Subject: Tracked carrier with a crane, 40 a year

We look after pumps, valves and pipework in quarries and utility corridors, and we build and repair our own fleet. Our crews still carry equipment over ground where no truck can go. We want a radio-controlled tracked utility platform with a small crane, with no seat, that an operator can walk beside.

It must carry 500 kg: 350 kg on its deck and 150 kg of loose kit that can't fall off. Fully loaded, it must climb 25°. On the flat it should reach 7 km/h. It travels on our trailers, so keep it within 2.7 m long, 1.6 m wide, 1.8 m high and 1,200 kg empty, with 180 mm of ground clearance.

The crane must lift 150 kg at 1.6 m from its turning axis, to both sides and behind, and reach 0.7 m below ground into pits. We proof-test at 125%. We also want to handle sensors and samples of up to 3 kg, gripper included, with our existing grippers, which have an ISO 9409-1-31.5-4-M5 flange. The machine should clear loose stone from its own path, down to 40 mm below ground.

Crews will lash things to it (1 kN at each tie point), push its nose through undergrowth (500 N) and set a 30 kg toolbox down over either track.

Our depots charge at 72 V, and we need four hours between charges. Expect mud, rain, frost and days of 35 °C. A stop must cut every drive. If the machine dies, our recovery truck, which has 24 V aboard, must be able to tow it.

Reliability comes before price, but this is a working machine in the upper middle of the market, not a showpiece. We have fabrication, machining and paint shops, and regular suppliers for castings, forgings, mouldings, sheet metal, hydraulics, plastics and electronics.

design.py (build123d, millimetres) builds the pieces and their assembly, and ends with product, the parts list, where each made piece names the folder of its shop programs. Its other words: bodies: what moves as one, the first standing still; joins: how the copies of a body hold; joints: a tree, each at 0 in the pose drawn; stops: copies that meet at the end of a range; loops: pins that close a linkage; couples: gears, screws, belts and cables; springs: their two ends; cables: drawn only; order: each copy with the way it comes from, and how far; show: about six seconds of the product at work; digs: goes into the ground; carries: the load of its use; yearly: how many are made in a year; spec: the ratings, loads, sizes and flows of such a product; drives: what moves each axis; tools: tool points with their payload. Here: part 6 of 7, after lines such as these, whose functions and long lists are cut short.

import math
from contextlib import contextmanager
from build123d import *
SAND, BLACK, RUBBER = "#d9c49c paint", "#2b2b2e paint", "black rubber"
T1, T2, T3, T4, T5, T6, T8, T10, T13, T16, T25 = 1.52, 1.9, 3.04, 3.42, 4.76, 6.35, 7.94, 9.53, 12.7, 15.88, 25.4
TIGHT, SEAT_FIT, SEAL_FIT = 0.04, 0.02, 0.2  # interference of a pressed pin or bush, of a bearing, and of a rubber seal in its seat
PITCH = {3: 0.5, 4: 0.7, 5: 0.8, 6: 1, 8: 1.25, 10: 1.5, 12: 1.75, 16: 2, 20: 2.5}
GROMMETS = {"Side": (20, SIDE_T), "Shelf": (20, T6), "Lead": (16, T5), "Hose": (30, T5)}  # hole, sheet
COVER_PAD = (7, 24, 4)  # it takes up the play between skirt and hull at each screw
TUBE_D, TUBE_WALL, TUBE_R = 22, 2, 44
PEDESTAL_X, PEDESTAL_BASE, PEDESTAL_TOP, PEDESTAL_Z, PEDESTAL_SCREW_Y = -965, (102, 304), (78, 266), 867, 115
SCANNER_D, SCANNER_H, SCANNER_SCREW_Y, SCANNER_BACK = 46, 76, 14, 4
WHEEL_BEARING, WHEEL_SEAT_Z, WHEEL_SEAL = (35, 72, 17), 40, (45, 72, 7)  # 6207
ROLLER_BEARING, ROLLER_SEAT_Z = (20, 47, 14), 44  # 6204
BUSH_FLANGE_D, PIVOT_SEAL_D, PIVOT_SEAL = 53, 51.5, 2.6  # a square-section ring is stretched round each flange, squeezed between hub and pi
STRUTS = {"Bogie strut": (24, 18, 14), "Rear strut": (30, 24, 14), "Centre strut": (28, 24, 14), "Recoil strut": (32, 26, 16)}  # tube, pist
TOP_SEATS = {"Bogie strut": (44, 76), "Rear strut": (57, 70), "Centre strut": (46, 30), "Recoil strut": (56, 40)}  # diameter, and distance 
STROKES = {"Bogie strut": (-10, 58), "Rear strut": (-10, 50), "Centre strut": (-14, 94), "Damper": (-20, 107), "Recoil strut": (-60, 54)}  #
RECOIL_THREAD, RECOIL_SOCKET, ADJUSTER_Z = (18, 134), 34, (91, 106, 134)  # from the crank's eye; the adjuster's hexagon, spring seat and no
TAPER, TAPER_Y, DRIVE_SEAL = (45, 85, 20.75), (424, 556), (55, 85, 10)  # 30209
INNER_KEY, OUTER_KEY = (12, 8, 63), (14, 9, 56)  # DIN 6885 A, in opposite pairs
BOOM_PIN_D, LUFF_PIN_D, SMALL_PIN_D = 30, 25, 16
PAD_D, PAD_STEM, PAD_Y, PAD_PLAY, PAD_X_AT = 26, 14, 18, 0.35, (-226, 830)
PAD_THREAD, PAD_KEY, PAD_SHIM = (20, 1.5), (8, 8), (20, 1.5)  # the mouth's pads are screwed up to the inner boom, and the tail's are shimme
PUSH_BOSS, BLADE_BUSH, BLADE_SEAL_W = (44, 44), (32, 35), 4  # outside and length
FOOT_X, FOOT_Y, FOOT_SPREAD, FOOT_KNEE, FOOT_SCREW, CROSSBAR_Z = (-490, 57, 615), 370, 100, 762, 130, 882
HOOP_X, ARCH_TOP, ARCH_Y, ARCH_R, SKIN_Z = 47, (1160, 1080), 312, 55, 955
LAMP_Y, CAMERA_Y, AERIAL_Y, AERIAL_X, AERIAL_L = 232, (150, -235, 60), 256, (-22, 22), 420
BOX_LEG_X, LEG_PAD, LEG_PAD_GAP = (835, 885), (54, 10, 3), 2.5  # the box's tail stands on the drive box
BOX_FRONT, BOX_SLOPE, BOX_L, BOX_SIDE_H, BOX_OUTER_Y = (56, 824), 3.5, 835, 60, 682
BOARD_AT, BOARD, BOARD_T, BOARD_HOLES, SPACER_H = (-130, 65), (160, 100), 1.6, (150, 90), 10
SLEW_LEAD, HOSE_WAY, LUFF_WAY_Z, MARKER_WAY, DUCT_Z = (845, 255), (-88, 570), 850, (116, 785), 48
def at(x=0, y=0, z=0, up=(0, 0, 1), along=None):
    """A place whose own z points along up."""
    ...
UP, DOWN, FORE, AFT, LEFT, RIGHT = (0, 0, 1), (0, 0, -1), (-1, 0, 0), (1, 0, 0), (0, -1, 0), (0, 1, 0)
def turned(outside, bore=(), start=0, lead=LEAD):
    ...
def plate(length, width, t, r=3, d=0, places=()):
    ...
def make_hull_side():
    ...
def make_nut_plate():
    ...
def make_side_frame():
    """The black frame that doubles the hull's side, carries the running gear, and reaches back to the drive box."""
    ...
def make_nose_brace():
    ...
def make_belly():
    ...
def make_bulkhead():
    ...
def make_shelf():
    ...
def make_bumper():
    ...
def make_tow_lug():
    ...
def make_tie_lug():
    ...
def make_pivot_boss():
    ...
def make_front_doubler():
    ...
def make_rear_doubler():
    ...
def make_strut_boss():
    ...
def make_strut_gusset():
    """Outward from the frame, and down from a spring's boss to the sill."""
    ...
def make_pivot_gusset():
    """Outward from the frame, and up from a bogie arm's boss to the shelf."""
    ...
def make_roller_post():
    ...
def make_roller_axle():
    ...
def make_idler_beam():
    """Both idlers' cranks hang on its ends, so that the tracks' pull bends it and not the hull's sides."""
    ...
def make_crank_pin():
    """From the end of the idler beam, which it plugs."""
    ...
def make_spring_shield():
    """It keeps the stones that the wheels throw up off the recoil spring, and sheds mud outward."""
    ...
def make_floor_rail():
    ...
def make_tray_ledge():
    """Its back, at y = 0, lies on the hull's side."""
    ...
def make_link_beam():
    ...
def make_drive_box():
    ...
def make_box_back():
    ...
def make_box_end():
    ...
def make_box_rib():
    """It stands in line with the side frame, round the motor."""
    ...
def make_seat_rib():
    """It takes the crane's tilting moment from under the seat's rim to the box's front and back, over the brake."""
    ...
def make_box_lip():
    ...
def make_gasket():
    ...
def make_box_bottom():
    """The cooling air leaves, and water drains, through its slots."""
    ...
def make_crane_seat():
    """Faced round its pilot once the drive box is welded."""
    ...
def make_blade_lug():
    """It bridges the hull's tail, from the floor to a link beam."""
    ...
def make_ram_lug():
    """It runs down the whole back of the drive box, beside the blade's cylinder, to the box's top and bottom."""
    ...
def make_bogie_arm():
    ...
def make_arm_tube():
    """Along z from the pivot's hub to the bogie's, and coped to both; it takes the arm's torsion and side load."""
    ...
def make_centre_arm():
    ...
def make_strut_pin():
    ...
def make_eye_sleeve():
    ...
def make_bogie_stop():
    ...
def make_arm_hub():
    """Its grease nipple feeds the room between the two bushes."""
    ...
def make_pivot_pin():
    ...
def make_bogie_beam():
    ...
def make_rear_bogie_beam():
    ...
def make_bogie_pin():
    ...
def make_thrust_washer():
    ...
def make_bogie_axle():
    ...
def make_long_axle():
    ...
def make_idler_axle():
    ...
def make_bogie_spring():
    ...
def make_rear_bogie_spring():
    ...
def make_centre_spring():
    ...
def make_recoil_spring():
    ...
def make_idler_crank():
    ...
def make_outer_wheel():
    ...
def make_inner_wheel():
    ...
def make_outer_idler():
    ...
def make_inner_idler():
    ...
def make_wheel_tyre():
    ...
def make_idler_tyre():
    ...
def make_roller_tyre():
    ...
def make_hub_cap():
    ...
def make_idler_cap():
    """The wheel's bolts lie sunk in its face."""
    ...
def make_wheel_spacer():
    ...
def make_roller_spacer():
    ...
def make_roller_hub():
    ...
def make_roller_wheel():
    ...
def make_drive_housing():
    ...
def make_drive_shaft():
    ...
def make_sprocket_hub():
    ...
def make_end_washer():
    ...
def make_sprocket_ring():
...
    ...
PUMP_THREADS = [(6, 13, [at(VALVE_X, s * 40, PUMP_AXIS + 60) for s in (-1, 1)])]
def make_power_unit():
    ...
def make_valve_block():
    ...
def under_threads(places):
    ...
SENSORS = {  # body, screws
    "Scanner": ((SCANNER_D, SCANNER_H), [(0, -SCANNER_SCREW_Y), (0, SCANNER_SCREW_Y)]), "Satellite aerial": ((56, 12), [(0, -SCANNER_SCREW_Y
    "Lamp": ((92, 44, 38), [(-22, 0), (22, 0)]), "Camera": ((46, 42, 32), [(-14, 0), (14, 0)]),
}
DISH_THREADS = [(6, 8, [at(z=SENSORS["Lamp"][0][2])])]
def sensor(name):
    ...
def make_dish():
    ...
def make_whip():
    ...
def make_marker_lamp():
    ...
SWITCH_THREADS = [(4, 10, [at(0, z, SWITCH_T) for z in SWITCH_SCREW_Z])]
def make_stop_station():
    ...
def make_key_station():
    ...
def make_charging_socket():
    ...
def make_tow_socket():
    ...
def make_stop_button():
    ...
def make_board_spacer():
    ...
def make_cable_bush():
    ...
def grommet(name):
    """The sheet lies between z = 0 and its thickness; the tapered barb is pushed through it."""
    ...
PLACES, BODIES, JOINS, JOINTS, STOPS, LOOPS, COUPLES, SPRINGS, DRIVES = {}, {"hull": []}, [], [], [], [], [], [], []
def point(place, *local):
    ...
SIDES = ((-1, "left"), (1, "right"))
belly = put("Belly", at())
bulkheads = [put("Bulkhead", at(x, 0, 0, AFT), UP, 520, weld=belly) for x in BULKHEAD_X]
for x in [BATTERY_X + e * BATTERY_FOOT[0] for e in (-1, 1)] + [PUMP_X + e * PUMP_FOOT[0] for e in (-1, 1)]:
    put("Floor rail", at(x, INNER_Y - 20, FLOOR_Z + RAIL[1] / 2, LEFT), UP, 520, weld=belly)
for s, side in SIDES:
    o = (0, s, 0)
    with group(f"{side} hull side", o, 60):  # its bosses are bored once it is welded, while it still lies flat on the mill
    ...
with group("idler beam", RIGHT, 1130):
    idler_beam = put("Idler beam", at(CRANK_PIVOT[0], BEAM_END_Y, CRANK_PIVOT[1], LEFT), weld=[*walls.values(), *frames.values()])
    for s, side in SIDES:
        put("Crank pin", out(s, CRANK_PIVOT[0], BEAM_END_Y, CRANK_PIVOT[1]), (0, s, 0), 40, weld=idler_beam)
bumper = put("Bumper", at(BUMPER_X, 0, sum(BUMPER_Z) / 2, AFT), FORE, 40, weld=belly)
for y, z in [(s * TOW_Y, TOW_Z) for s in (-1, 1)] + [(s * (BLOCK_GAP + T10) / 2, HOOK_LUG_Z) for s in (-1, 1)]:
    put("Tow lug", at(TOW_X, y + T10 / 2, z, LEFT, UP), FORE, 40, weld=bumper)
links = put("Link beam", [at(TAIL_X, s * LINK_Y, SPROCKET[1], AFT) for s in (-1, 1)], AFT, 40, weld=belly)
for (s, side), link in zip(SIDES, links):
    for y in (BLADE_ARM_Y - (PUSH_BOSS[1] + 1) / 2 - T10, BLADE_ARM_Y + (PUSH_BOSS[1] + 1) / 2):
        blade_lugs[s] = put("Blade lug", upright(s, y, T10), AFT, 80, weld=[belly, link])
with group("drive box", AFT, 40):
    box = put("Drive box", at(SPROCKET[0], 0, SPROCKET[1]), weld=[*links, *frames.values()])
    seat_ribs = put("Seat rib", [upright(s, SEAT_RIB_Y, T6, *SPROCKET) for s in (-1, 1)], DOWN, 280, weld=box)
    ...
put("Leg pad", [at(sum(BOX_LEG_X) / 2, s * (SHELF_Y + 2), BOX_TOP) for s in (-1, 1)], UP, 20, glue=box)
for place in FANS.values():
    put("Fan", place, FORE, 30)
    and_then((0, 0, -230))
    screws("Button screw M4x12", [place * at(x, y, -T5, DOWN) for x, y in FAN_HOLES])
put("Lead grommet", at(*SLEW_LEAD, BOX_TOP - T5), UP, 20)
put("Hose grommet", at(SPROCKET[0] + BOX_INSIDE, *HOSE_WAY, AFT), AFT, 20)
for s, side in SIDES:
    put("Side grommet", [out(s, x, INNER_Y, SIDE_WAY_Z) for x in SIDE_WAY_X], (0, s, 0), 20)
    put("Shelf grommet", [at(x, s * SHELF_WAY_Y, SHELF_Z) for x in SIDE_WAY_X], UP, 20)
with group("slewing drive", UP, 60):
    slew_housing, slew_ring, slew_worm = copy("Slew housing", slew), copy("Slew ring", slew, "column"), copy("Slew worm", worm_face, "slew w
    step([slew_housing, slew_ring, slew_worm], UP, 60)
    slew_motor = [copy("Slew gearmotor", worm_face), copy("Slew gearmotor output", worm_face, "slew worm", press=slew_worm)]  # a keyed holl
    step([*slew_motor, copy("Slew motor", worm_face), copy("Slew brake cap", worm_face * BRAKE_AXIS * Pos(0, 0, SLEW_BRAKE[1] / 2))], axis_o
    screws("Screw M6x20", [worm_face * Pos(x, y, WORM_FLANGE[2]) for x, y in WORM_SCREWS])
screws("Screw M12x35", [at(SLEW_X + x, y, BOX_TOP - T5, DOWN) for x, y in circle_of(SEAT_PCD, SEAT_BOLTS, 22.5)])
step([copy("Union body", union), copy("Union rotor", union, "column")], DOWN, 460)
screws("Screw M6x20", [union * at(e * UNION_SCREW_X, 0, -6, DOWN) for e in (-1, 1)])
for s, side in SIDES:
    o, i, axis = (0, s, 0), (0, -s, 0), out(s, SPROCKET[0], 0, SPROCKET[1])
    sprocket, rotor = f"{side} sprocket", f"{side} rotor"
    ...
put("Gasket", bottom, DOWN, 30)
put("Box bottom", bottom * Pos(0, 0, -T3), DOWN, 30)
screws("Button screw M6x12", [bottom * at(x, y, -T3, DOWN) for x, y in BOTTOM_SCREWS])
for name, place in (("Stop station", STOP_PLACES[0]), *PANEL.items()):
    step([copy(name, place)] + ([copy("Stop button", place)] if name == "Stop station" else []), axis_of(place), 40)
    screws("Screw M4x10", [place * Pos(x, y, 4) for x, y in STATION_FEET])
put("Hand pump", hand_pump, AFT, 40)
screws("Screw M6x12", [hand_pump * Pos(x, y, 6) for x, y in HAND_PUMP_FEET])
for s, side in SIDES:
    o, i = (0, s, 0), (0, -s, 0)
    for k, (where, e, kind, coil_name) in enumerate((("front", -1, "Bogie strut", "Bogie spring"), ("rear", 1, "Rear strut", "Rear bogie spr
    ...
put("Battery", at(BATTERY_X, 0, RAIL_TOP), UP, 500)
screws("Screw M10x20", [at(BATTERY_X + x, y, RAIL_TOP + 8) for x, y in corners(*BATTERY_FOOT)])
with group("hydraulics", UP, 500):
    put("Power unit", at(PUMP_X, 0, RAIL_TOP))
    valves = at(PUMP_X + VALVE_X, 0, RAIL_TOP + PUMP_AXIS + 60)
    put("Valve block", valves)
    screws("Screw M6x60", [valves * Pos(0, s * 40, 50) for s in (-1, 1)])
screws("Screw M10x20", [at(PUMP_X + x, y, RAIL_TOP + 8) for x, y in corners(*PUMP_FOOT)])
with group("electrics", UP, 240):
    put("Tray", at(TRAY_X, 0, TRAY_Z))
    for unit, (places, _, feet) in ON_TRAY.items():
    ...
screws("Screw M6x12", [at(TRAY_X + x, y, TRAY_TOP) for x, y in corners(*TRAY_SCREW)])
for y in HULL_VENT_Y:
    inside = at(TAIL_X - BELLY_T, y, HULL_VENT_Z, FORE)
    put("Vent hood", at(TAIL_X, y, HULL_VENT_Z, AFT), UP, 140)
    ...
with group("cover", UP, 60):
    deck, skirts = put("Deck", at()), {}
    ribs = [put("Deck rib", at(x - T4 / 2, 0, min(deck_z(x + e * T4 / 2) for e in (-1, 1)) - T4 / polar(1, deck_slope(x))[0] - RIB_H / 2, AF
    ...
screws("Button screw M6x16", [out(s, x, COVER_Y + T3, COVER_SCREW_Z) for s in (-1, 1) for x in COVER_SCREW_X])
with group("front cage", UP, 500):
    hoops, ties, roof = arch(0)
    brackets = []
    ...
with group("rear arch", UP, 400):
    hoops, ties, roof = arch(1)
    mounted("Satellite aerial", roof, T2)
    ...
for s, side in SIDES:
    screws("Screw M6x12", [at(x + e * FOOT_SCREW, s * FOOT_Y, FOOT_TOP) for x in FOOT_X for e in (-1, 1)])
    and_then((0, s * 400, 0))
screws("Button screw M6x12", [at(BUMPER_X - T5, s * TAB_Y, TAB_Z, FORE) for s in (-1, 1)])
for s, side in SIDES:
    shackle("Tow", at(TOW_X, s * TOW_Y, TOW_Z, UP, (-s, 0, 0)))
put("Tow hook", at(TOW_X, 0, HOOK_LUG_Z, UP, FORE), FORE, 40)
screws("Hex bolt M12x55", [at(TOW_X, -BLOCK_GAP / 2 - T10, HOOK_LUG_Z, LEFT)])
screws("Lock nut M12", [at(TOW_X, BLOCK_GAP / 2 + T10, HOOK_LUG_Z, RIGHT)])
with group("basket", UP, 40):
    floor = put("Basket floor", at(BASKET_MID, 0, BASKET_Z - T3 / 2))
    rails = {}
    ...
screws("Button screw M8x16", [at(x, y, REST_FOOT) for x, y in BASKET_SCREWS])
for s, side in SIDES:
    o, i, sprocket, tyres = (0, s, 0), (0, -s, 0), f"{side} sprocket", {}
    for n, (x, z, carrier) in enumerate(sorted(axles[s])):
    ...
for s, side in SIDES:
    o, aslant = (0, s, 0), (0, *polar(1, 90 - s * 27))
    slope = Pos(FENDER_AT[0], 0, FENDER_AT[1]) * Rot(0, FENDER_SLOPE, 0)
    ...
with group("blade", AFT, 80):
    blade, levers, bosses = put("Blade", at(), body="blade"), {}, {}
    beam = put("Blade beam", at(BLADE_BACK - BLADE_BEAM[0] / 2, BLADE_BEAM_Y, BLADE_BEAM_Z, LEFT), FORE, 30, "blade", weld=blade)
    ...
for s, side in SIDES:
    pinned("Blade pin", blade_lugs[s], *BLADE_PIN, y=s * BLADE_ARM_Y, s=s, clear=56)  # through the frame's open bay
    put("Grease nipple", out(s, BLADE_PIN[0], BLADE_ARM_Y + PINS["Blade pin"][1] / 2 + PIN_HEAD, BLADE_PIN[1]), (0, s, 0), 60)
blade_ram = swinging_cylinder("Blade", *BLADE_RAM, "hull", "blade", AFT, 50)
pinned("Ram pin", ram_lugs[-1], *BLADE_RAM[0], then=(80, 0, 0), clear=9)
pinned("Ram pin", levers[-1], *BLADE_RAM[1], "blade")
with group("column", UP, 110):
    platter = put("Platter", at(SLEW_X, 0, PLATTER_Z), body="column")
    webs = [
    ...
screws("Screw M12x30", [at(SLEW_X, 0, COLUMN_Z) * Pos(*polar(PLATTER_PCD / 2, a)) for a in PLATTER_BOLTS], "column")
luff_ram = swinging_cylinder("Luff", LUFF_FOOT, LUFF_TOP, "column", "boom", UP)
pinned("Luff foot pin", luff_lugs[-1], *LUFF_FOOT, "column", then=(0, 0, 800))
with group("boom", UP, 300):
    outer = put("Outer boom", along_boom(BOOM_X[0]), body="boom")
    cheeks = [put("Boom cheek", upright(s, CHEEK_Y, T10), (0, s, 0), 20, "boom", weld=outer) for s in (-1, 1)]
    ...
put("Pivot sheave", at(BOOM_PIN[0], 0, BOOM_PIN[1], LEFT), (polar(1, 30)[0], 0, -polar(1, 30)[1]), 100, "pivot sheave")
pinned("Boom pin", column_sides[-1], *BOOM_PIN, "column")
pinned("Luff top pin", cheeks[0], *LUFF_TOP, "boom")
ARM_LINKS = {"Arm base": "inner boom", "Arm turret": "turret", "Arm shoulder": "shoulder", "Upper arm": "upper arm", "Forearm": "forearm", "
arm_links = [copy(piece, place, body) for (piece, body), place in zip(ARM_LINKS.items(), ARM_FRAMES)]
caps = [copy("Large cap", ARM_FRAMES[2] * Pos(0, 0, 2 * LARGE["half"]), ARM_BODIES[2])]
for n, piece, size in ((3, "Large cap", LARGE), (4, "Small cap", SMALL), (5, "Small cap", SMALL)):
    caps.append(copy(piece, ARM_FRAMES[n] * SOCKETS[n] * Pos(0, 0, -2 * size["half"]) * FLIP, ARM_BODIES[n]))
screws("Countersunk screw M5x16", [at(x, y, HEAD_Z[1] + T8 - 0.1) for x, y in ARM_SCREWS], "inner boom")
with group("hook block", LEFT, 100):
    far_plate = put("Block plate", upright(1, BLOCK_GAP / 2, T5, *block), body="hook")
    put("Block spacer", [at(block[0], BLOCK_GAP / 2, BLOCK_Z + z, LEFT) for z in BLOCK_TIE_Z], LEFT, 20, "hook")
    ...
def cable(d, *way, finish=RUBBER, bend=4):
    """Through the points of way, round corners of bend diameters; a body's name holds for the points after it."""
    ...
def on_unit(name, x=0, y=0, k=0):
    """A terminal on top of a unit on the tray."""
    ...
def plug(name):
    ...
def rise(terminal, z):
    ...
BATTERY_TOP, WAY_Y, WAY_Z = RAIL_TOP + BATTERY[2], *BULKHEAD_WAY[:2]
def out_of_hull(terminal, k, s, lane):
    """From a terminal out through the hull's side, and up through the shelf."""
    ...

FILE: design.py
def up_the_arch(terminal, k, s, lane, end):
    """Along the inside of a leg, then behind the skin to a sensor."""
    x, top, lane_x = FOOT_X[k + 1], ARCH_TOP[k], 30 - 5 * lane
    leg = [(x + FOOT_SPREAD - 8, s * (FOOT_Y - 16 - 4 * lane), FOOT_KNEE + 10), (x + HOOP_X - 4, s * (FOOT_Y - 16 - 4 * lane), CROSSBAR_Z)]
    skin = [(x + lane_x, s * (ARCH_Y + 8), top - 60), (x + lane_x, s * (ARCH_Y - 32), top - 18)]
    cable(4, *out_of_hull(terminal, k, s, lane), *leg, *skin, *end)


def under_roof(k, x, y, z=TUBE_D / 2 + T2):
    return (FOOT_X[k + 1] + x, y, ARCH_TOP[k] - 18), (FOOT_X[k + 1] + x, y, ARCH_TOP[k] + z)


radio = [on_unit("Radio", 16 * n - 56, 22) for n in range(8)]
up_the_arch(radio[1], 0, 1, 0, under_roof(0, 0, 0))
for lane, end in enumerate(([(FOOT_X[2] + 30, 25, ARCH_TOP[1] - 18), *under_roof(1, 0, 0)], under_roof(1, 0, CAMERA_Y[0]), [(FOOT_X[2] + 8, 120, ARCH_TOP[1] - 8), (FOOT_X[2] + 8, CAMERA_Y[2] + 21, ARCH_TOP[1] - 8)])):
    up_the_arch(radio[lane + 2], 1, 1, lane, end)
for lane, x in enumerate(AERIAL_X[::-1], 3):
    up_the_arch(radio[lane + 2], 1, 1, lane, under_roof(1, x, AERIAL_Y, 1))
up_the_arch(radio[7], 1, -1, 0, under_roof(1, 0, CAMERA_Y[1]))
nose_scanner = (PEDESTAL_X + SCANNER_BACK, 0, PEDESTAL_Z)
cable(5, *rise(radio[0], WAY_Z + 20), (0, WAY_Y, WAY_Z + 20), (-760, WAY_Y, WAY_Z + 20), *rise(nose_scanner, WAY_Z + 20)[::-1])
for s, side in SIDES:
    lamps = Vector(plug("lamps")) + Vector(s * 2.5, 0, 0)
    up_the_arch(tuple(lamps), 0, s, 1, under_roof(0, 0, s * LAMP_Y))
    (x0, z0), (x1, z1), stem = *MARKER_AT, BOX_OUTER_Y - 10
    cable(4, *out_of_hull(tuple(lamps * 2 - Vector(plug("lamps"))), 0, s, 4), (MARKER_WAY[0], s * 375, MARKER_WAY[1]), (MARKER_WAY[0], s * 600, MARKER_WAY[1]), (x0 - 2, s * stem, z0))
    cable(3, (x0 + 2, s * stem, z0), (x0 + 2, s * (stem - 25), z0), (x1, s * (stem - 25), z1), (x1, s * stem, z1))


# The pieces

S235, S355, DC01, ALLOY = "mild steel S235", "structural steel S355", "steel DC01", "alloy steel 42CrMo4"
MADE = (
    (S355, SAND, "Hull side, Front doubler, Rear doubler, Belly, Bulkhead, Column side, Column front, Column back, Window ring, Outer boom, Inner boom, Collar, Collar bar, Boom strap, Heel plate, Boom cheek, Left head cheek, Right head cheek, Head face, Head plate, Block plate"),
    (S235, SAND, "Nut plate, Floor rail, Tray ledge"),
    (S355, BLACK, "Side frame, Shelf, Bumper, Tow lug, Pivot boss, Strut boss, Strut gusset, Pivot gusset, Roller axle, Idler beam, Link beam, Drive box, Seat rib, Box back, Box rib, Box end, Crane seat, Blade lug, Ram lug"),
    (S355, BLACK, "Bogie arm, Arm tube, Centre arm, Idler crank, Arm hub, Strut pin, Bogie stop, Bogie beam, Rear bogie beam, Bogie pin, Bogie axle, Long axle, Idler axle, Sprocket ring, Sprocket rim, Sprocket drum, Sprocket disc"),
    (S355, BLACK, "Blade, Blade beam, Blade rib, Lip rib, Push arm, Push boss, Lift lever, Platter, Luff lug"),
    (S355, "chrome", "Eye sleeve"),
    (S355, "zinc steel", "Wheel spacer, Roller spacer"),
    ("wear steel 450 HB", BLACK, "Wear edge"),
    (S235, BLACK, "Nose brace, Roller post, Box lip, Foot plate, Front hoop, Rear hoop, Rail bracket, Bracket bar, Crossbar, Tie lug, Side rail, Nose guard, Guard tab"),
    (DC01, BLACK, "Front skin, Rear skin"),
    (S355, "grey paint", "Spring shield, Lashing eye"),
    (ALLOY, BLACK, "Crank pin"),
    (ALLOY, "chrome", "Blade pin"),
    (ALLOY, "zinc steel", "Pivot pin, Ram pin, Boom pin, Luff top pin, Luff foot pin, Telescope pin, Block pin"),
    (ALLOY, SAND, "Head pin"),
    (ALLOY, "blackened steel", "Drive shaft, Guide pin"),
    ("steel C45", "blackened steel", "Sprocket hub, End washer"),
    ("free-cutting steel 11SMnPb30", "zinc steel", "Thrust washer, Block spacer"),
    ("spring steel", "#2450a8 paint", "Bogie spring, Rear bogie spring, Centre spring, Recoil spring"),
    ("aluminium A356", BLACK, "Outer wheel, Inner wheel, Outer idler, Inner idler, Drive housing"),
    ("aluminium 6061-T6", BLACK, "Hub cap, Idler cap, Roller hub, Roller wheel"),
    ("aluminium 6061-T6", SAND, "Basket stud, Rest pad, Basket post, Rest leg, Fender brace, Fender spine"),
    ("aluminium 6061-T4", SAND, "Basket rail, Cradle, Fender tube"),
    ("aluminium 5052-H32", SAND, "Deck, Skirt, Deck rib, End flange, Side flange, Basket floor, Fender nose, Fender plate, Fender tail, Fender wall, Fender foot, Fender knee, Box top, Box side, Box floor, Box wall, Long ledge, Short ledge, Long lid, Short lid"),
    ("aluminium 5052-H32", BLACK, "Box bottom"),
    ("aluminium 5052-H32", "aluminium", "Tray"),
    ("stainless steel 304", "stainless steel", "Winch shim"),
    ("phosphor bronze", "bronze", "Mouth pad"),
    ("rubber NR", RUBBER, "Wheel tyre, Idler tyre, Roller tyre"),
    ("rubber EPDM", RUBBER, "Gasket, Rotor seal"),
    ("acetal (POM)", "black plastic", "Tail pad, Pivot sheave, Head sheave, Block sheave"),
    ("PA12", SAND, "Pedestal"),
    ("FR4", "green", "Controller board"),
)
PIECES = {name: {"folder": name.lower().replace(" ", "_"), "material": material, "finish": finish} for material, finish, names in MADE for name in names.split(", ")}
PIECES["Dark pivot pin"] = PIECES["Pivot pin"] | {"finish": "blackened steel"}


def thread(male, d, z0, z1, pitch=None):
    return [{"male": male, "d": d, "pitch": pitch or PITCH[d], "from": [0, 0, z0], "to": [0, 0, z1]}]


def listed(threads, pitch=None):
    return [{"male": False, "d": d, "pitch": pitch or PITCH[d], "from": point(p, 0, 0, 0), "to": point(p, 0, 0, -depth)} for d, depth, places in threads for p in places]


PIECES["Mouth pad"]["threads"] = thread(True, PAD_THREAD[0], 0, -MOUTH_PAD_L, PAD_THREAD[1])
for piece, rows in (("Collar", [0]), ("Collar bar", [-PAD_Y, PAD_Y])):
    PIECES[piece]["threads"] = listed([(PAD_THREAD[0], T8, [at(COLLAR_PAD_X, y, T8) for y in rows])], PAD_THREAD[1])


def bought(pieces, name, material, finish, grams, threads=None, **more):
    """A bought part, or the pieces of one unit with their grams in order."""
    for k, piece in enumerate(pieces.split(", ")):
        pick = lambda v: v[k] if isinstance(v, tuple) else v
        PIECES[piece] = {"bought": name, "material": material, "finish": pick(finish), "grams": pick(grams), **({"threads": pick(threads)} if pick(threads) else {}), **more}


for piece in PLACES:
    for kind, standard in (("Screw", "ISO4762"), ("Button screw", "ISO7380"), ("Countersunk screw", "ISO10642"), ("Hex bolt", "ISO4017"), ("Lock nut", "ISO7040"), ("Thin nut", "ISO4035")):
        if piece.startswith(kind + " M"):
            PIECES[piece] = {"bought": f"{standard} {piece.split()[-1]}", "finish": "blackened steel" if kind == "Screw" else "zinc steel"}
    if piece.startswith("Spring pin"):
        d, length = map(float, piece.split()[-1].split("x"))
        bought(piece, f"slotted spring pin ISO 8752 {d:g} x {length:g}, heavy duty", "spring steel", "oiled spring steel", round(0.0037 * d**2 * length, 2))
bought("Pivot seal", f"square-section sealing ring {PIVOT_SEAL_D} x {PIVOT_SEAL}, nbr", "rubber NBR", RUBBER, 1.5)
bought("Grease nipple", "grease nipple M6, DIN 71412 A, straight", "zinc steel", "zinc steel", 3.1, thread(True, 6, -GREASE_NIPPLE_DEEP, 0))
for d, (groove, width, thick, *_, grams) in CIRCLIP.items():
    bought(f"Circlip {d}", f"shaft circlip DIN 471 {d} x {thick}, groove {groove} x {width}", "spring steel", "blackened spring steel", grams)
bought("Flange nut M20", "prevailing torque flange nut DIN 6927 M20", "steel", "zinc steel", 80, thread(False, 20, 0, FLANGE_NUT[20][1]))
bought("Flange nut M12", "prevailing torque flange nut DIN 6927 M12", "steel", "zinc steel", 21, thread(False, 12, 0, FLANGE_NUT[12][1]))
bought("Shaft nut", "self-locking slotted shaft nut M45 x 1.5", "steel", "steel", 120, thread(False, 45, 0, 10, 1.5))
bought("Forming screw 5x20", "thread-forming screw for plastics 5 x 20", "steel", "zinc steel", 4, thread(True, 5, 0, -20, -1.8))
bought("Board spacer", "hexagon standoff M3 x 10, male and female", "brass", "brass", 2, thread(True, 3, 0, -6) + thread(False, 3, SPACER_H, SPACER_H - 7))
bought("Inner key", "parallel key DIN 6885 A 12 x 8 x 63", "steel", "steel", 45)
bought("Outer key", "parallel key DIN 6885 A 14 x 9 x 56", "steel", "steel", 52)
bought("Wheel bearing outer ring, Wheel bearing inner ring", "ball bearing 6207-2RS C4, 35 x 72 x 17", "bearing steel 100Cr6", "ground steel", (205, 85))
bought("Roller bearing outer ring, Roller bearing inner ring", "ball bearing 6204-2RS C4, 20 x 47 x 14", "bearing steel 100Cr6", "ground steel", (75, 31))
bought("Taper bearing outer ring, Taper bearing inner ring", "taper roller bearing 30209 J2, bore 45, outside 85", "bearing steel 100Cr6", "ground steel", (158, 322))
bought("Wheel seal", "rotary shaft seal 45 x 72 x 7, type AS, nbr", "rubber NBR", RUBBER, 30)
bought("Drive seal", "cassette shaft seal 55 x 85 x 10, nbr", "rubber NBR", RUBBER, 60)
bought("Roller cap", "bore end cover 47 x 6, nbr", "rubber NBR", RUBBER, 15)
bought("Pivot bush", "flanged composite bush 40 x 44 x 26, flange 53", "steel", "steel", 60)
bought("Blade bush", "bronze bush 25 x 32 x 35, ISO 4379, with grease groove", "phosphor bronze", "bronze", 95)
bought("Blade seal", "pin wiper seal 25 x 32 x 4, nbr", "rubber NBR", RUBBER, 3)
bought("Boom bush", "wrapped composite bush 30 x 34 x 9.5", "steel", "steel", 14)
bought("Cover seal", "self-adhesive closed-cell EPDM foam tape 12 x 6, butt-joined", "foam", RUBBER, 50)
bought("Cover pad", "self-adhesive EPDM washer 7 x 24 x 4", "rubber EPDM", RUBBER, 2)
bought("Leg pad", "self-adhesive EPDM strip 54 x 10 x 3", "rubber EPDM", RUBBER, 2)
bought("Pad shim", "shim ring 14 x 20 x 1.5, steel, DIN 988, its thickness chosen at fitting", "steel", "steel", 1.9)
bought("Cable bush", "push-in rubber cable bush for a 16 mm hole, bore 11", "rubber EPDM", RUBBER, 2)
for name, (d, t) in GROMMETS.items():
    bought(f"{name} grommet", f"slit push-in rubber grommet, {d} mm hole in {t:.1f} mm sheet, bore {d - 5}", "rubber EPDM", RUBBER, d / 8, flexible=True)
bought("Track", "endless rubber track 230 x 60 x 83, steel cord, edge drive lugs and guide horns", "rubber", "#303033 rubber", 45800, flexible=True)
for name, grams in (("Bogie strut", (520, 240, 190)), ("Rear strut", (850, 260, 270)), ("Centre strut", (680, 260, 220))):
    stroke = STROKES[name][1] - STROKES[name][0]
    bought(f"{name} tube, {name} rod", f"spring strut, tube {STRUTS[name][0]}, stroke {stroke}, sealed and lined eye 24, with bump and rebound buffers", "steel", (BLACK, "chrome"), grams[:2], (None, thread(True, 12, *STRUT_ROD_END)))
    bought(f"{name} eye", f"screw-on strut eye 24, sealed and lined, with spring seat {TOP_SEATS[name][0]}, M12", "steel", BLACK, grams[2], thread(False, 12, STRUT_ROD_END[1], STRUT_ROD_END[0] - 2))
bought("Recoil tube, Recoil rod", "spring strut, stroke 114, sealed and lined eye 24, rod threaded M16, with buffers", "steel", (BLACK, "chrome"), (650, 390), (None, thread(True, 16, *RECOIL_THREAD)))
bought("Recoil eye", "screw-on strut eye 24, sealed and lined, M16", "steel", BLACK, 150, thread(False, 16, RECOIL_SOCKET, RECOIL_THREAD[0] - 1))
bought("Recoil adjuster", "adjusting spring seat M16 for a strut, with buffer nose", "steel", "zinc steel", 250, thread(False, 16, *ADJUSTER_Z[:2]))
bought("Damper tube, Damper rod", "adjustable hydraulic shock absorber, stroke 127, sealed and lined eyes 24", "steel", ("#b4b8bc paint", "chrome"), (1000, 550))
for name, grams, extra in (("Luff", (5400, 2600), "two CAN pressure sensors 24 V"), ("Telescope", (5300, 3000), "relief valve 60 bar"), ("Blade", (2000, 1400), "CAN stroke sensor 24 V")):
    bore, rod, pin, *_, stroke = CYLINDERS[name][:6]
    bought(f"{name} barrel, {name} rod", f"hydraulic cylinder {bore}/{rod} x {stroke}, cross tube ends for {pin} mm pins, 180 bar, with load-holding valve and {extra}", "steel", (BLACK, "chrome"), grams)
bought("Reducer case, Reducer output, Reducer input", "two-stage planetary reducer 48:1, 1100 N m, 6000 rpm, keyed hollow output, clamping input", "steel", (BLACK, "steel", "steel"), (11300, 1400, 600), (listed(REDUCER_THREADS), None, None))
bought("Motor stator, Motor rotor", "brushless motor 72 V 5 kW, 16 N m to 3000 rpm, 6000 rpm with field weakening, finned, IP65, with winding thermistor", "steel", (BLACK, "steel"), (9900, 4500), (listed(MOTOR_THREADS), None))
bought("Brake body, Brake disc", "spring-applied brake 20 N m, 24 V 30 W", "steel", "zinc steel", (2900, 250), (listed(BRAKE_THREADS), None))
bought("Encoder", "bearingless magnetic encoder, 5 V", "aluminium", "black plastic", 120)
bought("Fan", "axial fan 120 x 120 x 38, 24 V 0.8 A, 300 m3/h, IP68, with M4 inserts", "plastic", "black plastic", 380, listed(FAN_THREADS))
bought("Hull fan", "axial fan 120 x 120 x 38, 24 V 0.8 A, 300 m3/h, 120 m3/h through its filters, IP68", "plastic", "black plastic", 370)
bought("Vent hood", "louvred fan filter 120 x 120, IP55, with mat, gasket and M4 inserts", "plastic", "black plastic", 90, listed(HOOD_THREADS))
bought("Slew housing, Slew ring, Slew worm", "enclosed worm slewing reducer 61:1, 7 inch, on a sealed ball race", "steel", (BLACK, BLACK, "steel"), (10500, 9000, 1900), (listed(SLEW_THREADS), listed(RING_THREADS), None))
bought(
    "Slew gearmotor, Slew gearmotor output, Slew motor, Slew brake cap", "hollow shaft gear motor 48 V 450 W, 92 rpm, 42 N m, with brake, release handle, encoder and CAN driver",
    "aluminium", ("#c8202a paint", "blackened steel", BLACK, BLACK), (2300, 130, 1490, 10),
)
bought("Union body, Union rotor", "rotary union, 4 oil ways G1/4, 210 bar, with a 12-way slip ring 20 A", "aluminium", ("aluminium", "steel"), (1100, 2000))
bought("Winch case, Winch drum", "winch with worm gear motor 48 V 400 W, 2 kN, grooved drum for 4 mm rope, with brake, encoder and CAN driver", "steel", BLACK, (6000, 1300), (listed(WINCH_THREADS), None))
bought("Cable reel", "enclosed spring cable reel, 1 m, with 8-way slip ring 20 A, and CAN length and angle sensor 24 V", "aluminium", BLACK, 1900)
bought("Hook", "forged eye hook with safety latch, 0.5 t", "steel", "#c9bda4 paint", 300)
bought("Tow hook", "forged eye hook, grade 80, 2 t", "steel", "#b5b82e paint", 500)
for name, finish, grams in (("Tow", "#b8304a paint", (90, 40)), ("Tie", "blackened steel", (28, 6))):
    pin, bow, gap, _ = SHACKLES[name]
    bought(f"{name} shackle", f"dee shackle body for an M{pin} pin", "steel", finish, grams[0], listed([(pin, bow + 1, [at(0, gap / 2, 0, LEFT)])]))
    bought(f"{name} shackle pin", f"shackle pin M{pin}", "steel", finish, grams[1], thread(True, pin, -gap - bow, -gap - 2 * bow - 2))
bought("Rope fork", "swaged fork terminal for 4 mm wire rope, pin M6", "steel", "steel", 45, PIECES["Tie shackle"]["threads"])
ARM_UNIT = "six-axis robot arm 48 V, payload 3 kg, reach 550, IP65, with servo actuators, brakes, encoders and CAN drivers"
bought(", ".join(ARM_LINKS), ARM_UNIT, "aluminium", ("aluminium", *[BLACK] * 6), (330, 850, 1050, 1900, 1050, 400, 60), (listed(ARM_BASE_THREADS), *[None] * 6))
bought("Large cap, Small cap", ARM_UNIT, "ABS", "#e08a2e plastic", (20, 10))
bought("Battery", "lithium iron phosphate battery 72 V 150 Ah, 23 cells, 84 V fully charged, with management board, protection and thermistors", "steel", "#35507a paint", 110000)
bought("Power unit", "hydraulic power unit 72 V 1.5 kW with CAN motor controller, relief valve 150 bar, 5 litre tank with filler and breather", "aluminium", BLACK, 16000, listed(PUMP_THREADS))
bought("Valve block", "proportional valve block, three 4/3 sections and a shuttle valve, 24 V", "aluminium", "aluminium", 2600)
bought("Hand pump", "emergency hand pump 6 cm3, with relief valve 150 bar and plug-in lever", "aluminium", BLACK, 1100)
bought("Inverter", "motor inverter 72 V 200 A, 100 V at most, CAN, with field weakening, brake and fan outputs and safe torque off", "aluminium", "aluminium", 1900)
bought("Fuse block", "covered fuse block 100 V DC, with 125 V DC, 20 kA fuses of 350 A, 60 A, 40 A and 10 A", "plastic", "black plastic", 300)
bought("Main contactor", "contactor 100 V DC 400 A with precharge, coil 24 V", "plastic", "black plastic", 450)
bought("Converter", "DC-DC converter 72 V to 48 V 60 A, with three outputs fused 20 A", "aluminium", "aluminium", 2300)
bought("Control converter", "DC-DC converter 72 V to 24 V 20 A, with fused outputs", "aluminium", "aluminium", 450)
bought("Tilt sensor", "two-axis CAN tilt sensor 24 V", "aluminium", BLACK, 110)
bought("Cooler", "finned heat sink tunnel 190 x 130 x 44, 0.12 K/W, with fans 24 V 9 W", "aluminium", "aluminium", 1200)
bought("Safety relay", "two-channel safety relay 24 V", "plastic", "yellow plastic", 250)
bought("Radio", "radio receiver with two-channel stop output, video link and Ethernet switch, 24 V", "aluminium", BLACK, 500)
for name, unit, grams in (("Scanner", "laser scanner 24 V 8 W", 260), ("Satellite aerial", "satellite positioning receiver 24 V", 60), ("Lamp", "LED work lamp 24 V 18 W", 250), ("Camera", "network camera 24 V 3 W", 110)):
    bought(name, unit, "aluminium", BLACK, grams, listed(under_threads(SENSORS[name][1]) + DISH_THREADS * (name == "Lamp")))
bought("Lamp lens", "lamp lens 84 x 26", "PC", "white plastic", 8)
bought("Dish", "passive reflector target on an M6 stud", "aluminium", "aluminium", 40, thread(True, 6, 0, -7))

bought("Whip", "whip aerial 2.4 GHz on an M8 stud", "steel", "grey paint", 60, thread(True, 8, 0, -12))
bought("Marker lamp", "self-adhesive LED marker lamp 24 V 1 W", "PC", "#3a3632 plastic", 15)
bought("Limit switch", "hoist limit switch 24 V, with two inductive heads of 12 mm range", "zinc", SAND, 150, listed(SWITCH_THREADS))
bought("Key station", "key switch in an enclosure, 100 V DC 2 A", "PC", "black plastic", 180)
bought("Charging socket", "charging socket 100 V DC 30 A in an enclosure, with cap", "PC", "black plastic", 220)
bought("Tow socket", "two-pole brake release socket 24 V 5 A in an enclosure, with cap, fuse and two diodes", "PC", "black plastic", 190)
bought("Stop station, Stop button", "emergency stop station, 40 mm head, 2 NC", "PC", ("black plastic", "red plastic"), (160, 30))


def copies(name, piece):
    return [place * piece for place in PLACES[name]]


if __name__ == "__main__":
    assembly = Compound(children=[
        *copies("Belly", make_belly()),  # Belly
        *copies("Bulkhead", make_bulkhead()),  # Bulkhead
        *copies("Floor rail", make_floor_rail()),  # Floor rail
        *copies("Hull side", make_hull_side()),  # Hull side
        *copies("Tray ledge", make_tray_ledge()),  # Tray ledge
        *copies("Nut plate", make_nut_plate()),  # Nut plate
        *copies("Side frame", make_side_frame()),  # Side frame
        *copies("Pivot boss", make_pivot_boss()),  # Pivot boss
        *copies("Front doubler", make_front_doubler()),  # Front doubler
        *copies("Rear doubler", make_rear_doubler()),  # Rear doubler
        *copies("Roller post", make_roller_post()),  # Roller post
        *copies("Roller axle", make_roller_axle()),  # Roller axle
        *copies("Strut boss", make_strut_boss()),  # Strut boss
        *copies("Strut gusset", make_strut_gusset()),  # Strut gusset
        *copies("Pivot gusset", make_pivot_gusset()),  # Pivot gusset
        *copies("Shelf", make_shelf()),  # Shelf
        *copies("Idler beam", make_idler_beam()),  # Idler beam
        *copies("Crank pin", make_crank_pin()),  # Crank pin
        *copies("Spring shield", make_spring_shield()),  # Spring shield
        *copies("Nose brace", make_nose_brace()),  # Nose brace
        *copies("Bumper", make_bumper()),  # Bumper
        *copies("Tow lug", make_tow_lug()),  # Tow lug
        *copies("Link beam", make_link_beam()),  # Link beam
        *copies("Blade lug", make_blade_lug()),  # Blade lug
        *copies("Drive box", make_drive_box()),  # Drive box
        *copies("Seat rib", make_seat_rib()),  # Seat rib
        *copies("Box back", make_box_back()),  # Box back
        *copies("Box rib", make_box_rib()),  # Box rib
        *copies("Box end", make_box_end()),  # Box end
        *copies("Ram lug", make_ram_lug()),  # Ram lug
        *copies("Box lip", make_box_lip()),  # Box lip
        *copies("Crane seat", make_crane_seat()),  # Crane seat
        *copies("Leg pad", plate(*LEG_PAD, 1)),  # Leg pad
        *copies("Fan", fan()),  # Fan
        *copies("Vent hood", make_vent_hood()),  # Vent hood
        *copies("Hull fan", fan(screwed_through=True)),  # Hull fan
        *copies("Screw M4x50", cap_screw(4, 50)),  # Screw M4x50
        *copies("Lead grommet", grommet("Lead")),  # Lead grommet
        *copies("Hose grommet", grommet("Hose")),  # Hose grommet
        *copies("Side grommet", grommet("Side")),  # Side grommet
        *copies("Shelf grommet", grommet("Shelf")),  # Shelf grommet
        *copies("Slew housing", make_slew_housing()),  # Slew housing
        *copies("Slew ring", make_slew_ring()),  # Slew ring
        *copies("Slew worm", make_slew_worm()),  # Slew worm
        *copies("Slew gearmotor", make_slew_gearmotor()),  # Slew gearmotor
        *copies("Slew gearmotor output", ring(16 - SEAT_FIT, 26, 48)),  # Slew gearmotor output
        *copies("Slew motor", make_slew_motor()),  # Slew motor
        *copies("Slew brake cap", turned([(22, 3)])),  # Slew brake cap
        *copies("Screw M6x60", cap_screw(6, 60)),  # Screw M6x60
        *copies("Screw M12x35", cap_screw(12, 35)),  # Screw M12x35
        *copies("Union body", make_union_body()),  # Union body
        *copies("Union rotor", make_union_rotor()),  # Union rotor
        *copies("Screw M6x20", cap_screw(6, 20)),  # Screw M6x20
        *copies("Drive housing", make_drive_housing()),  # Drive housing
        *copies("Taper bearing outer ring", taper_ring(True)),  # Taper bearing outer ring
        *copies("Taper bearing inner ring", taper_ring(False)),  # Taper bearing inner ring
        *copies("Drive seal", seal(*DRIVE_SEAL)),  # Drive seal
        *copies("Drive shaft", make_drive_shaft()),  # Drive shaft
        *copies("Shaft nut", ring(TAPER[0], 65, 10)),  # Shaft nut
        *copies("Inner key", parallel_key(INNER_KEY)),  # Inner key
        *copies("Reducer case", make_reducer_case()),  # Reducer case
        *copies("Reducer output", make_reducer_output()),  # Reducer output
        *copies("Reducer input", make_reducer_input()),  # Reducer input
        *copies("Screw M10x50", cap_screw(10, 50)),  # Screw M10x50
        *copies("Motor stator", make_motor_stator()),  # Motor stator
        *copies("Motor rotor", make_motor_rotor()),  # Motor rotor
        *copies("Screw M8x25", cap_screw(8, 25)),  # Screw M8x25
        *copies("Brake body", make_brake_body()),  # Brake body
        *copies("Brake disc", make_brake_disc()),  # Brake disc
        *copies("Encoder", make_encoder()),  # Encoder
        *copies("Screw M4x30", cap_screw(4, 30)),  # Screw M4x30
        *copies("Screw M12x30", cap_screw(12, 30)),  # Screw M12x30
        *copies("Outer key", parallel_key(OUTER_KEY)),  # Outer key
        *copies("Sprocket hub", make_sprocket_hub()),  # Sprocket hub
        *copies("End washer", make_end_washer()),  # End washer
        *copies("Screw M16x35", cap_screw(16, 35)),  # Screw M16x35
        *copies("Gasket", make_gasket()),  # Gasket
        *copies("Box bottom", make_box_bottom()),  # Box bottom
        *copies("Button screw M6x12", button_screw(6, 12)),  # Button screw M6x12
        *copies("Stop station", make_stop_station()),  # Stop station
        *copies("Stop button", make_stop_button()),  # Stop button
        *copies("Hand pump", make_hand_pump()),  # Hand pump
        *copies("Screw M4x10", cap_screw(4, 10)),  # Screw M4x10
        *copies("Key station", make_key_station()),  # Key station
        *copies("Tow socket", make_tow_socket()),  # Tow socket
        *copies("Charging socket", make_charging_socket()),  # Charging socket
        *copies("Bogie arm", make_bogie_arm()),  # Bogie arm
        *copies("Arm hub", make_arm_hub()),  # Arm hub
        *copies("Bogie stop", make_bogie_stop()),  # Bogie stop
        *copies("Arm tube", make_arm_tube()),  # Arm tube
        *copies("Pivot bush", make_pivot_bush()),  # Pivot bush
        *copies("Pivot seal", make_pivot_seal()),  # Pivot seal
        *copies("Grease nipple", make_grease_nipple_nipple()),  # Grease nipple
        *copies("Bogie beam", make_bogie_beam()),  # Bogie beam
        *copies("Rear bogie beam", make_rear_bogie_beam()),  # Rear bogie beam
        *copies("Bogie pin", make_bogie_pin()),  # Bogie pin
        *copies("Bogie axle", make_bogie_axle()),  # Bogie axle
        *copies("Thrust washer", make_thrust_washer()),  # Thrust washer
        *copies("Lock nut M20", lock_nut(20)),  # Lock nut M20
        *copies("Strut pin", make_strut_pin()),  # Strut pin
        *copies("Damper tube", make_damper_tube()),  # Damper tube
        *copies("Damper rod", make_damper_rod()),  # Damper rod
        *copies("Eye sleeve", make_eye_sleeve()),  # Eye sleeve
        *copies("Flange nut M12", flange_nut(12)),  # Flange nut M12
        *copies("Bogie strut tube", strut_tube("Bogie strut")),  # Bogie strut tube
        *copies("Bogie strut rod", strut_rod("Bogie strut")),  # Bogie strut rod
        *copies("Bogie strut eye", strut_eye("Bogie strut")),  # Bogie strut eye
        *copies("Rear strut tube", strut_tube("Rear strut")),  # Rear strut tube
        *copies("Rear strut rod", strut_rod("Rear strut")),  # Rear strut rod
        *copies("Rear strut eye", strut_eye("Rear strut")),  # Rear strut eye
        *copies("Bogie spring", make_bogie_spring()),  # Bogie spring
        *copies("Rear bogie spring", make_rear_bogie_spring()),  # Rear bogie spring
        *copies("Dark pivot pin", make_pivot_pin()),  # Dark pivot pin
        *copies("Centre arm", make_centre_arm()),  # Centre arm
        *copies("Long axle", make_long_axle()),  # Long axle
        *copies("Centre strut tube", strut_tube("Centre strut")),  # Centre strut tube
        *copies("Centre strut rod", strut_rod("Centre strut")),  # Centre strut rod
        *copies("Centre strut eye", strut_eye("Centre strut")),  # Centre strut eye
        *copies("Centre spring", make_centre_spring()),  # Centre spring
        *copies("Pivot pin", make_pivot_pin()),  # Pivot pin
        *copies("Idler crank", make_idler_crank()),  # Idler crank
        *copies("Idler axle", make_idler_axle()),  # Idler axle
        *copies("Recoil tube", strut_tube("Recoil strut", RECOIL_TUBE_L, RECOIL_PISTON)),  # Recoil tube
        *copies("Recoil rod", make_recoil_rod()),  # Recoil rod
        *copies("Recoil spring", make_recoil_spring()),  # Recoil spring
        *copies("Recoil adjuster", make_recoil_adjuster()),  # Recoil adjuster
        *copies("Recoil eye", make_recoil_eye()),  # Recoil eye
        *copies("Thin nut M16", thin_nut(16)),  # Thin nut M16
        *copies("Battery", make_battery()),  # Battery
        *copies("Screw M10x20", cap_screw(10, 20)),  # Screw M10x20
        *copies("Power unit", make_power_unit()),  # Power unit
        *copies("Valve block", make_valve_block()),  # Valve block
        *copies("Tray", make_tray()),  # Tray
        *copies("Inverter", tray_unit("Inverter")),  # Inverter
        *copies("Fuse block", tray_unit("Fuse block")),  # Fuse block
        *copies("Main contactor", tray_unit("Main contactor")),  # Main contactor
        *copies("Converter", tray_unit("Converter")),  # Converter
        *copies("Control converter", tray_unit("Control converter")),  # Control converter
        *copies("Tilt sensor", tray_unit("Tilt sensor")),  # Tilt sensor
        *copies("Cooler", make_cooler()),  # Cooler
        *copies("Safety relay", tray_unit("Safety relay")),  # Safety relay
        *copies("Radio", tray_unit("Radio")),  # Radio
        *copies("Board spacer", make_board_spacer()),  # Board spacer
        *copies("Controller board", make_controller_board()),  # Controller board
        *copies("Screw M3x6", cap_screw(3, 6)),  # Screw M3x6
        *copies("Screw M6x12", cap_screw(6, 12)),  # Screw M6x12
        *copies("Deck", make_deck()),  # Deck
        *copies("Deck rib", make_deck_rib()),  # Deck rib
        *copies("End flange", make_end_flange()),  # End flange
        *copies("Side flange", make_side_flange()),  # Side flange
        *copies("Skirt", make_skirt()),  # Skirt
        *copies("Basket stud", make_basket_stud()),  # Basket stud
        *copies("Rest pad", make_rest_pad()),  # Rest pad
        *copies("Cover seal", make_cover_seal()),  # Cover seal
        *copies("Cover pad", ring(*COVER_PAD)),  # Cover pad
        *copies("Cable bush", make_cable_bush()),  # Cable bush
        *copies("Pedestal", make_pedestal()),  # Pedestal
        *copies("Scanner", sensor("Scanner")),  # Scanner
        *copies("Forming screw 5x20", button_screw(5, 20)),  # Forming screw 5x20
        *copies("Button screw M6x16", button_screw(6, 16)),  # Button screw M6x16
        *copies("Foot plate", make_foot_plate()),  # Foot plate
        *copies("Front hoop", make_front_hoop()),  # Front hoop
        *copies("Crossbar", make_crossbar()),  # Crossbar
        *copies("Tie lug", make_tie_lug()),  # Tie lug
        *copies("Front skin", make_front_skin()),  # Front skin
        *copies("Side rail", make_side_rail()),  # Side rail
        *copies("Rail bracket", make_rail_bracket()),  # Rail bracket
        *copies("Bracket bar", make_bracket_bar()),  # Bracket bar
        *copies("Nose guard", make_nose_guard()),  # Nose guard
        *copies("Guard tab", make_guard_tab()),  # Guard tab
        *copies("Lamp", sensor("Lamp")),  # Lamp
        *copies("Lamp lens", plate(84, 26, 3)),  # Lamp lens
        *copies("Dish", make_dish()),  # Dish
        *copies("Tie shackle", shackle_bow("Tie")),  # Tie shackle
        *copies("Tie shackle pin", shackle_pin("Tie")),  # Tie shackle pin
        *copies("Rear hoop", make_rear_hoop()),  # Rear hoop
        *copies("Rear skin", make_rear_skin()),  # Rear skin
        *copies("Satellite aerial", sensor("Satellite aerial")),  # Satellite aerial
        *copies("Camera", sensor("Camera")),  # Camera
        *copies("Whip", make_whip()),  # Whip
        *copies("Thin nut M8", thin_nut(8)),  # Thin nut M8
        *copies("Tow shackle", shackle_bow("Tow")),  # Tow shackle
        *copies("Tow shackle pin", shackle_pin("Tow")),  # Tow shackle pin
        *copies("Tow hook", forged_hook(17)),  # Tow hook
        *copies("Hex bolt M12x55", hex_bolt(12, 55)),  # Hex bolt M12x55
        *copies("Lock nut M12", lock_nut(12)),  # Lock nut M12
        *copies("Basket floor", make_basket_floor()),  # Basket floor
        *copies("Basket rail", make_basket_rail()),  # Basket rail
        *copies("Basket post", make_basket_post()),  # Basket post
        *copies("Rest leg", make_rest_leg()),  # Rest leg
        *copies("Cradle", make_cradle()),  # Cradle
        *copies("Button screw M8x16", button_screw(8, 16)),  # Button screw M8x16
        *copies("Fender plate", make_fender_plate()),  # Fender plate
        *copies("Fender nose", make_fender_nose()),  # Fender nose
        *copies("Fender tail", make_fender_tail()),  # Fender tail
        *copies("Fender tube", make_fender_tube()),  # Fender tube
        *copies("Fender brace", make_fender_brace()),  # Fender brace
        *copies("Fender wall", make_fender_wall()),  # Fender wall
        *copies("Fender spine", make_fender_spine()),  # Fender spine
        *copies("Fender foot", make_fender_foot()),  # Fender foot
        *copies("Fender knee", make_fender_knee()),  # Fender knee
        *copies("Box top", make_box_top()),  # Box top
        *copies("Long ledge", make_long_ledge()),  # Long ledge
        *copies("Short ledge", make_short_ledge()),  # Short ledge
        *copies("Box wall", make_box_wall()),  # Box wall
        *copies("Box side", make_box_side()),  # Box side
        *copies("Box floor", make_box_floor()),  # Box floor
        *copies("Long lid", make_long_lid()),  # Long lid
        *copies("Short lid", make_short_lid()),  # Short lid
        *copies("Button screw M4x8", button_screw(4, 8)),  # Button screw M4x8
        *copies("Marker lamp", make_marker_lamp()),  # Marker lamp
        *copies("Screw M8x16", cap_screw(8, 16)),  # Screw M8x16
        *copies("Inner idler", make_inner_idler()),  # Inner idler
        *copies("Idler tyre", make_idler_tyre()),  # Idler tyre
        *copies("Wheel bearing outer ring", bearing_ring(WHEEL_BEARING, True)),  # Wheel bearing outer ring
        *copies("Wheel bearing inner ring", bearing_ring(WHEEL_BEARING, False)),  # Wheel bearing inner ring
        *copies("Wheel seal", seal(*WHEEL_SEAL)),  # Wheel seal
        *copies("Wheel spacer", make_wheel_spacer()),  # Wheel spacer
        *copies("Outer idler", make_outer_idler()),  # Outer idler
        *copies("Flange nut M20", flange_nut(20)),  # Flange nut M20
        *copies("Hub cap", make_hub_cap()),  # Hub cap
        *copies("Idler cap", make_idler_cap()),  # Idler cap
        *copies("Screw M8x90", cap_screw(8, 90)),  # Screw M8x90
        *copies("Inner wheel", make_inner_wheel()),  # Inner wheel
        *copies("Wheel tyre", make_wheel_tyre()),  # Wheel tyre
        *copies("Outer wheel", make_outer_wheel()),  # Outer wheel
        *copies("Roller hub", make_roller_hub()),  # Roller hub
        *copies("Roller spacer", make_roller_spacer()),  # Roller spacer
        *copies("Roller wheel", make_roller_wheel()),  # Roller wheel
        *copies("Roller tyre", make_roller_tyre()),  # Roller tyre
        *copies("Roller bearing outer ring", bearing_ring(ROLLER_BEARING, True)),  # Roller bearing outer ring
        *copies("Roller bearing inner ring", bearing_ring(ROLLER_BEARING, False)),  # Roller bearing inner ring
        *copies("Roller cap", turned([(ROLLER_BEARING[1] + SEAL_FIT, 6)])),  # Roller cap
        *copies("Sprocket drum", make_sprocket_drum()),  # Sprocket drum
        *copies("Sprocket disc", make_sprocket_disc()),  # Sprocket disc
        *copies("Sprocket ring", make_sprocket_ring()),  # Sprocket ring
        *copies("Sprocket rim", make_sprocket_rim()),  # Sprocket rim
        *copies("Screw M12x20", cap_screw(12, 20)),  # Screw M12x20
        *copies("Track", make_track()),  # Track
        *copies("Blade", make_blade()),  # Blade
        *copies("Wear edge", make_wear_edge()),  # Wear edge
        *copies("Countersunk screw M8x25", countersunk_screw(8, 25)),  # Countersunk screw M8x25
        *copies("Blade beam", make_blade_beam()),  # Blade beam
        *copies("Blade rib", make_blade_rib()),  # Blade rib
        *copies("Lip rib", make_lip_rib()),  # Lip rib
        *copies("Lashing eye", make_lashing_eye()),  # Lashing eye
        *copies("Lift lever", make_lift_lever()),  # Lift lever
        *copies("Push arm", make_push_arm()),  # Push arm
        *copies("Push boss", make_push_boss()),  # Push boss
        *copies("Blade bush", ring(LUFF_PIN_D, BLADE_BUSH[0] + TIGHT, BLADE_BUSH[1])),  # Blade bush
        *copies("Blade seal", seal(LUFF_PIN_D - SEAL_FIT, BLADE_BUSH[0], BLADE_SEAL_W)),  # Blade seal
        *copies("Blade pin", make_blade_pin()),  # Blade pin
        *copies("Circlip 25", circlip(25)),  # Circlip 25
        *copies("Blade barrel", cylinder_barrel("Blade")),  # Blade barrel
        *copies("Blade rod", cylinder_rod("Blade")),  # Blade rod
        *copies("Ram pin", make_ram_pin()),  # Ram pin
        *copies("Circlip 20", circlip(20)),  # Circlip 20
        *copies("Platter", make_platter()),  # Platter
        *copies("Column front", make_column_front()),  # Column front
        *copies("Column back", make_column_back()),  # Column back
        *copies("Column side", make_column_side()),  # Column side
        *copies("Window ring", make_window_ring()),  # Window ring
        *copies("Luff lug", make_luff_lug()),  # Luff lug
        *copies("Rotor seal", make_rotor_seal()),  # Rotor seal
        *copies("Winch case", make_winch_case()),  # Winch case
        *copies("Winch drum", make_winch_drum()),  # Winch drum
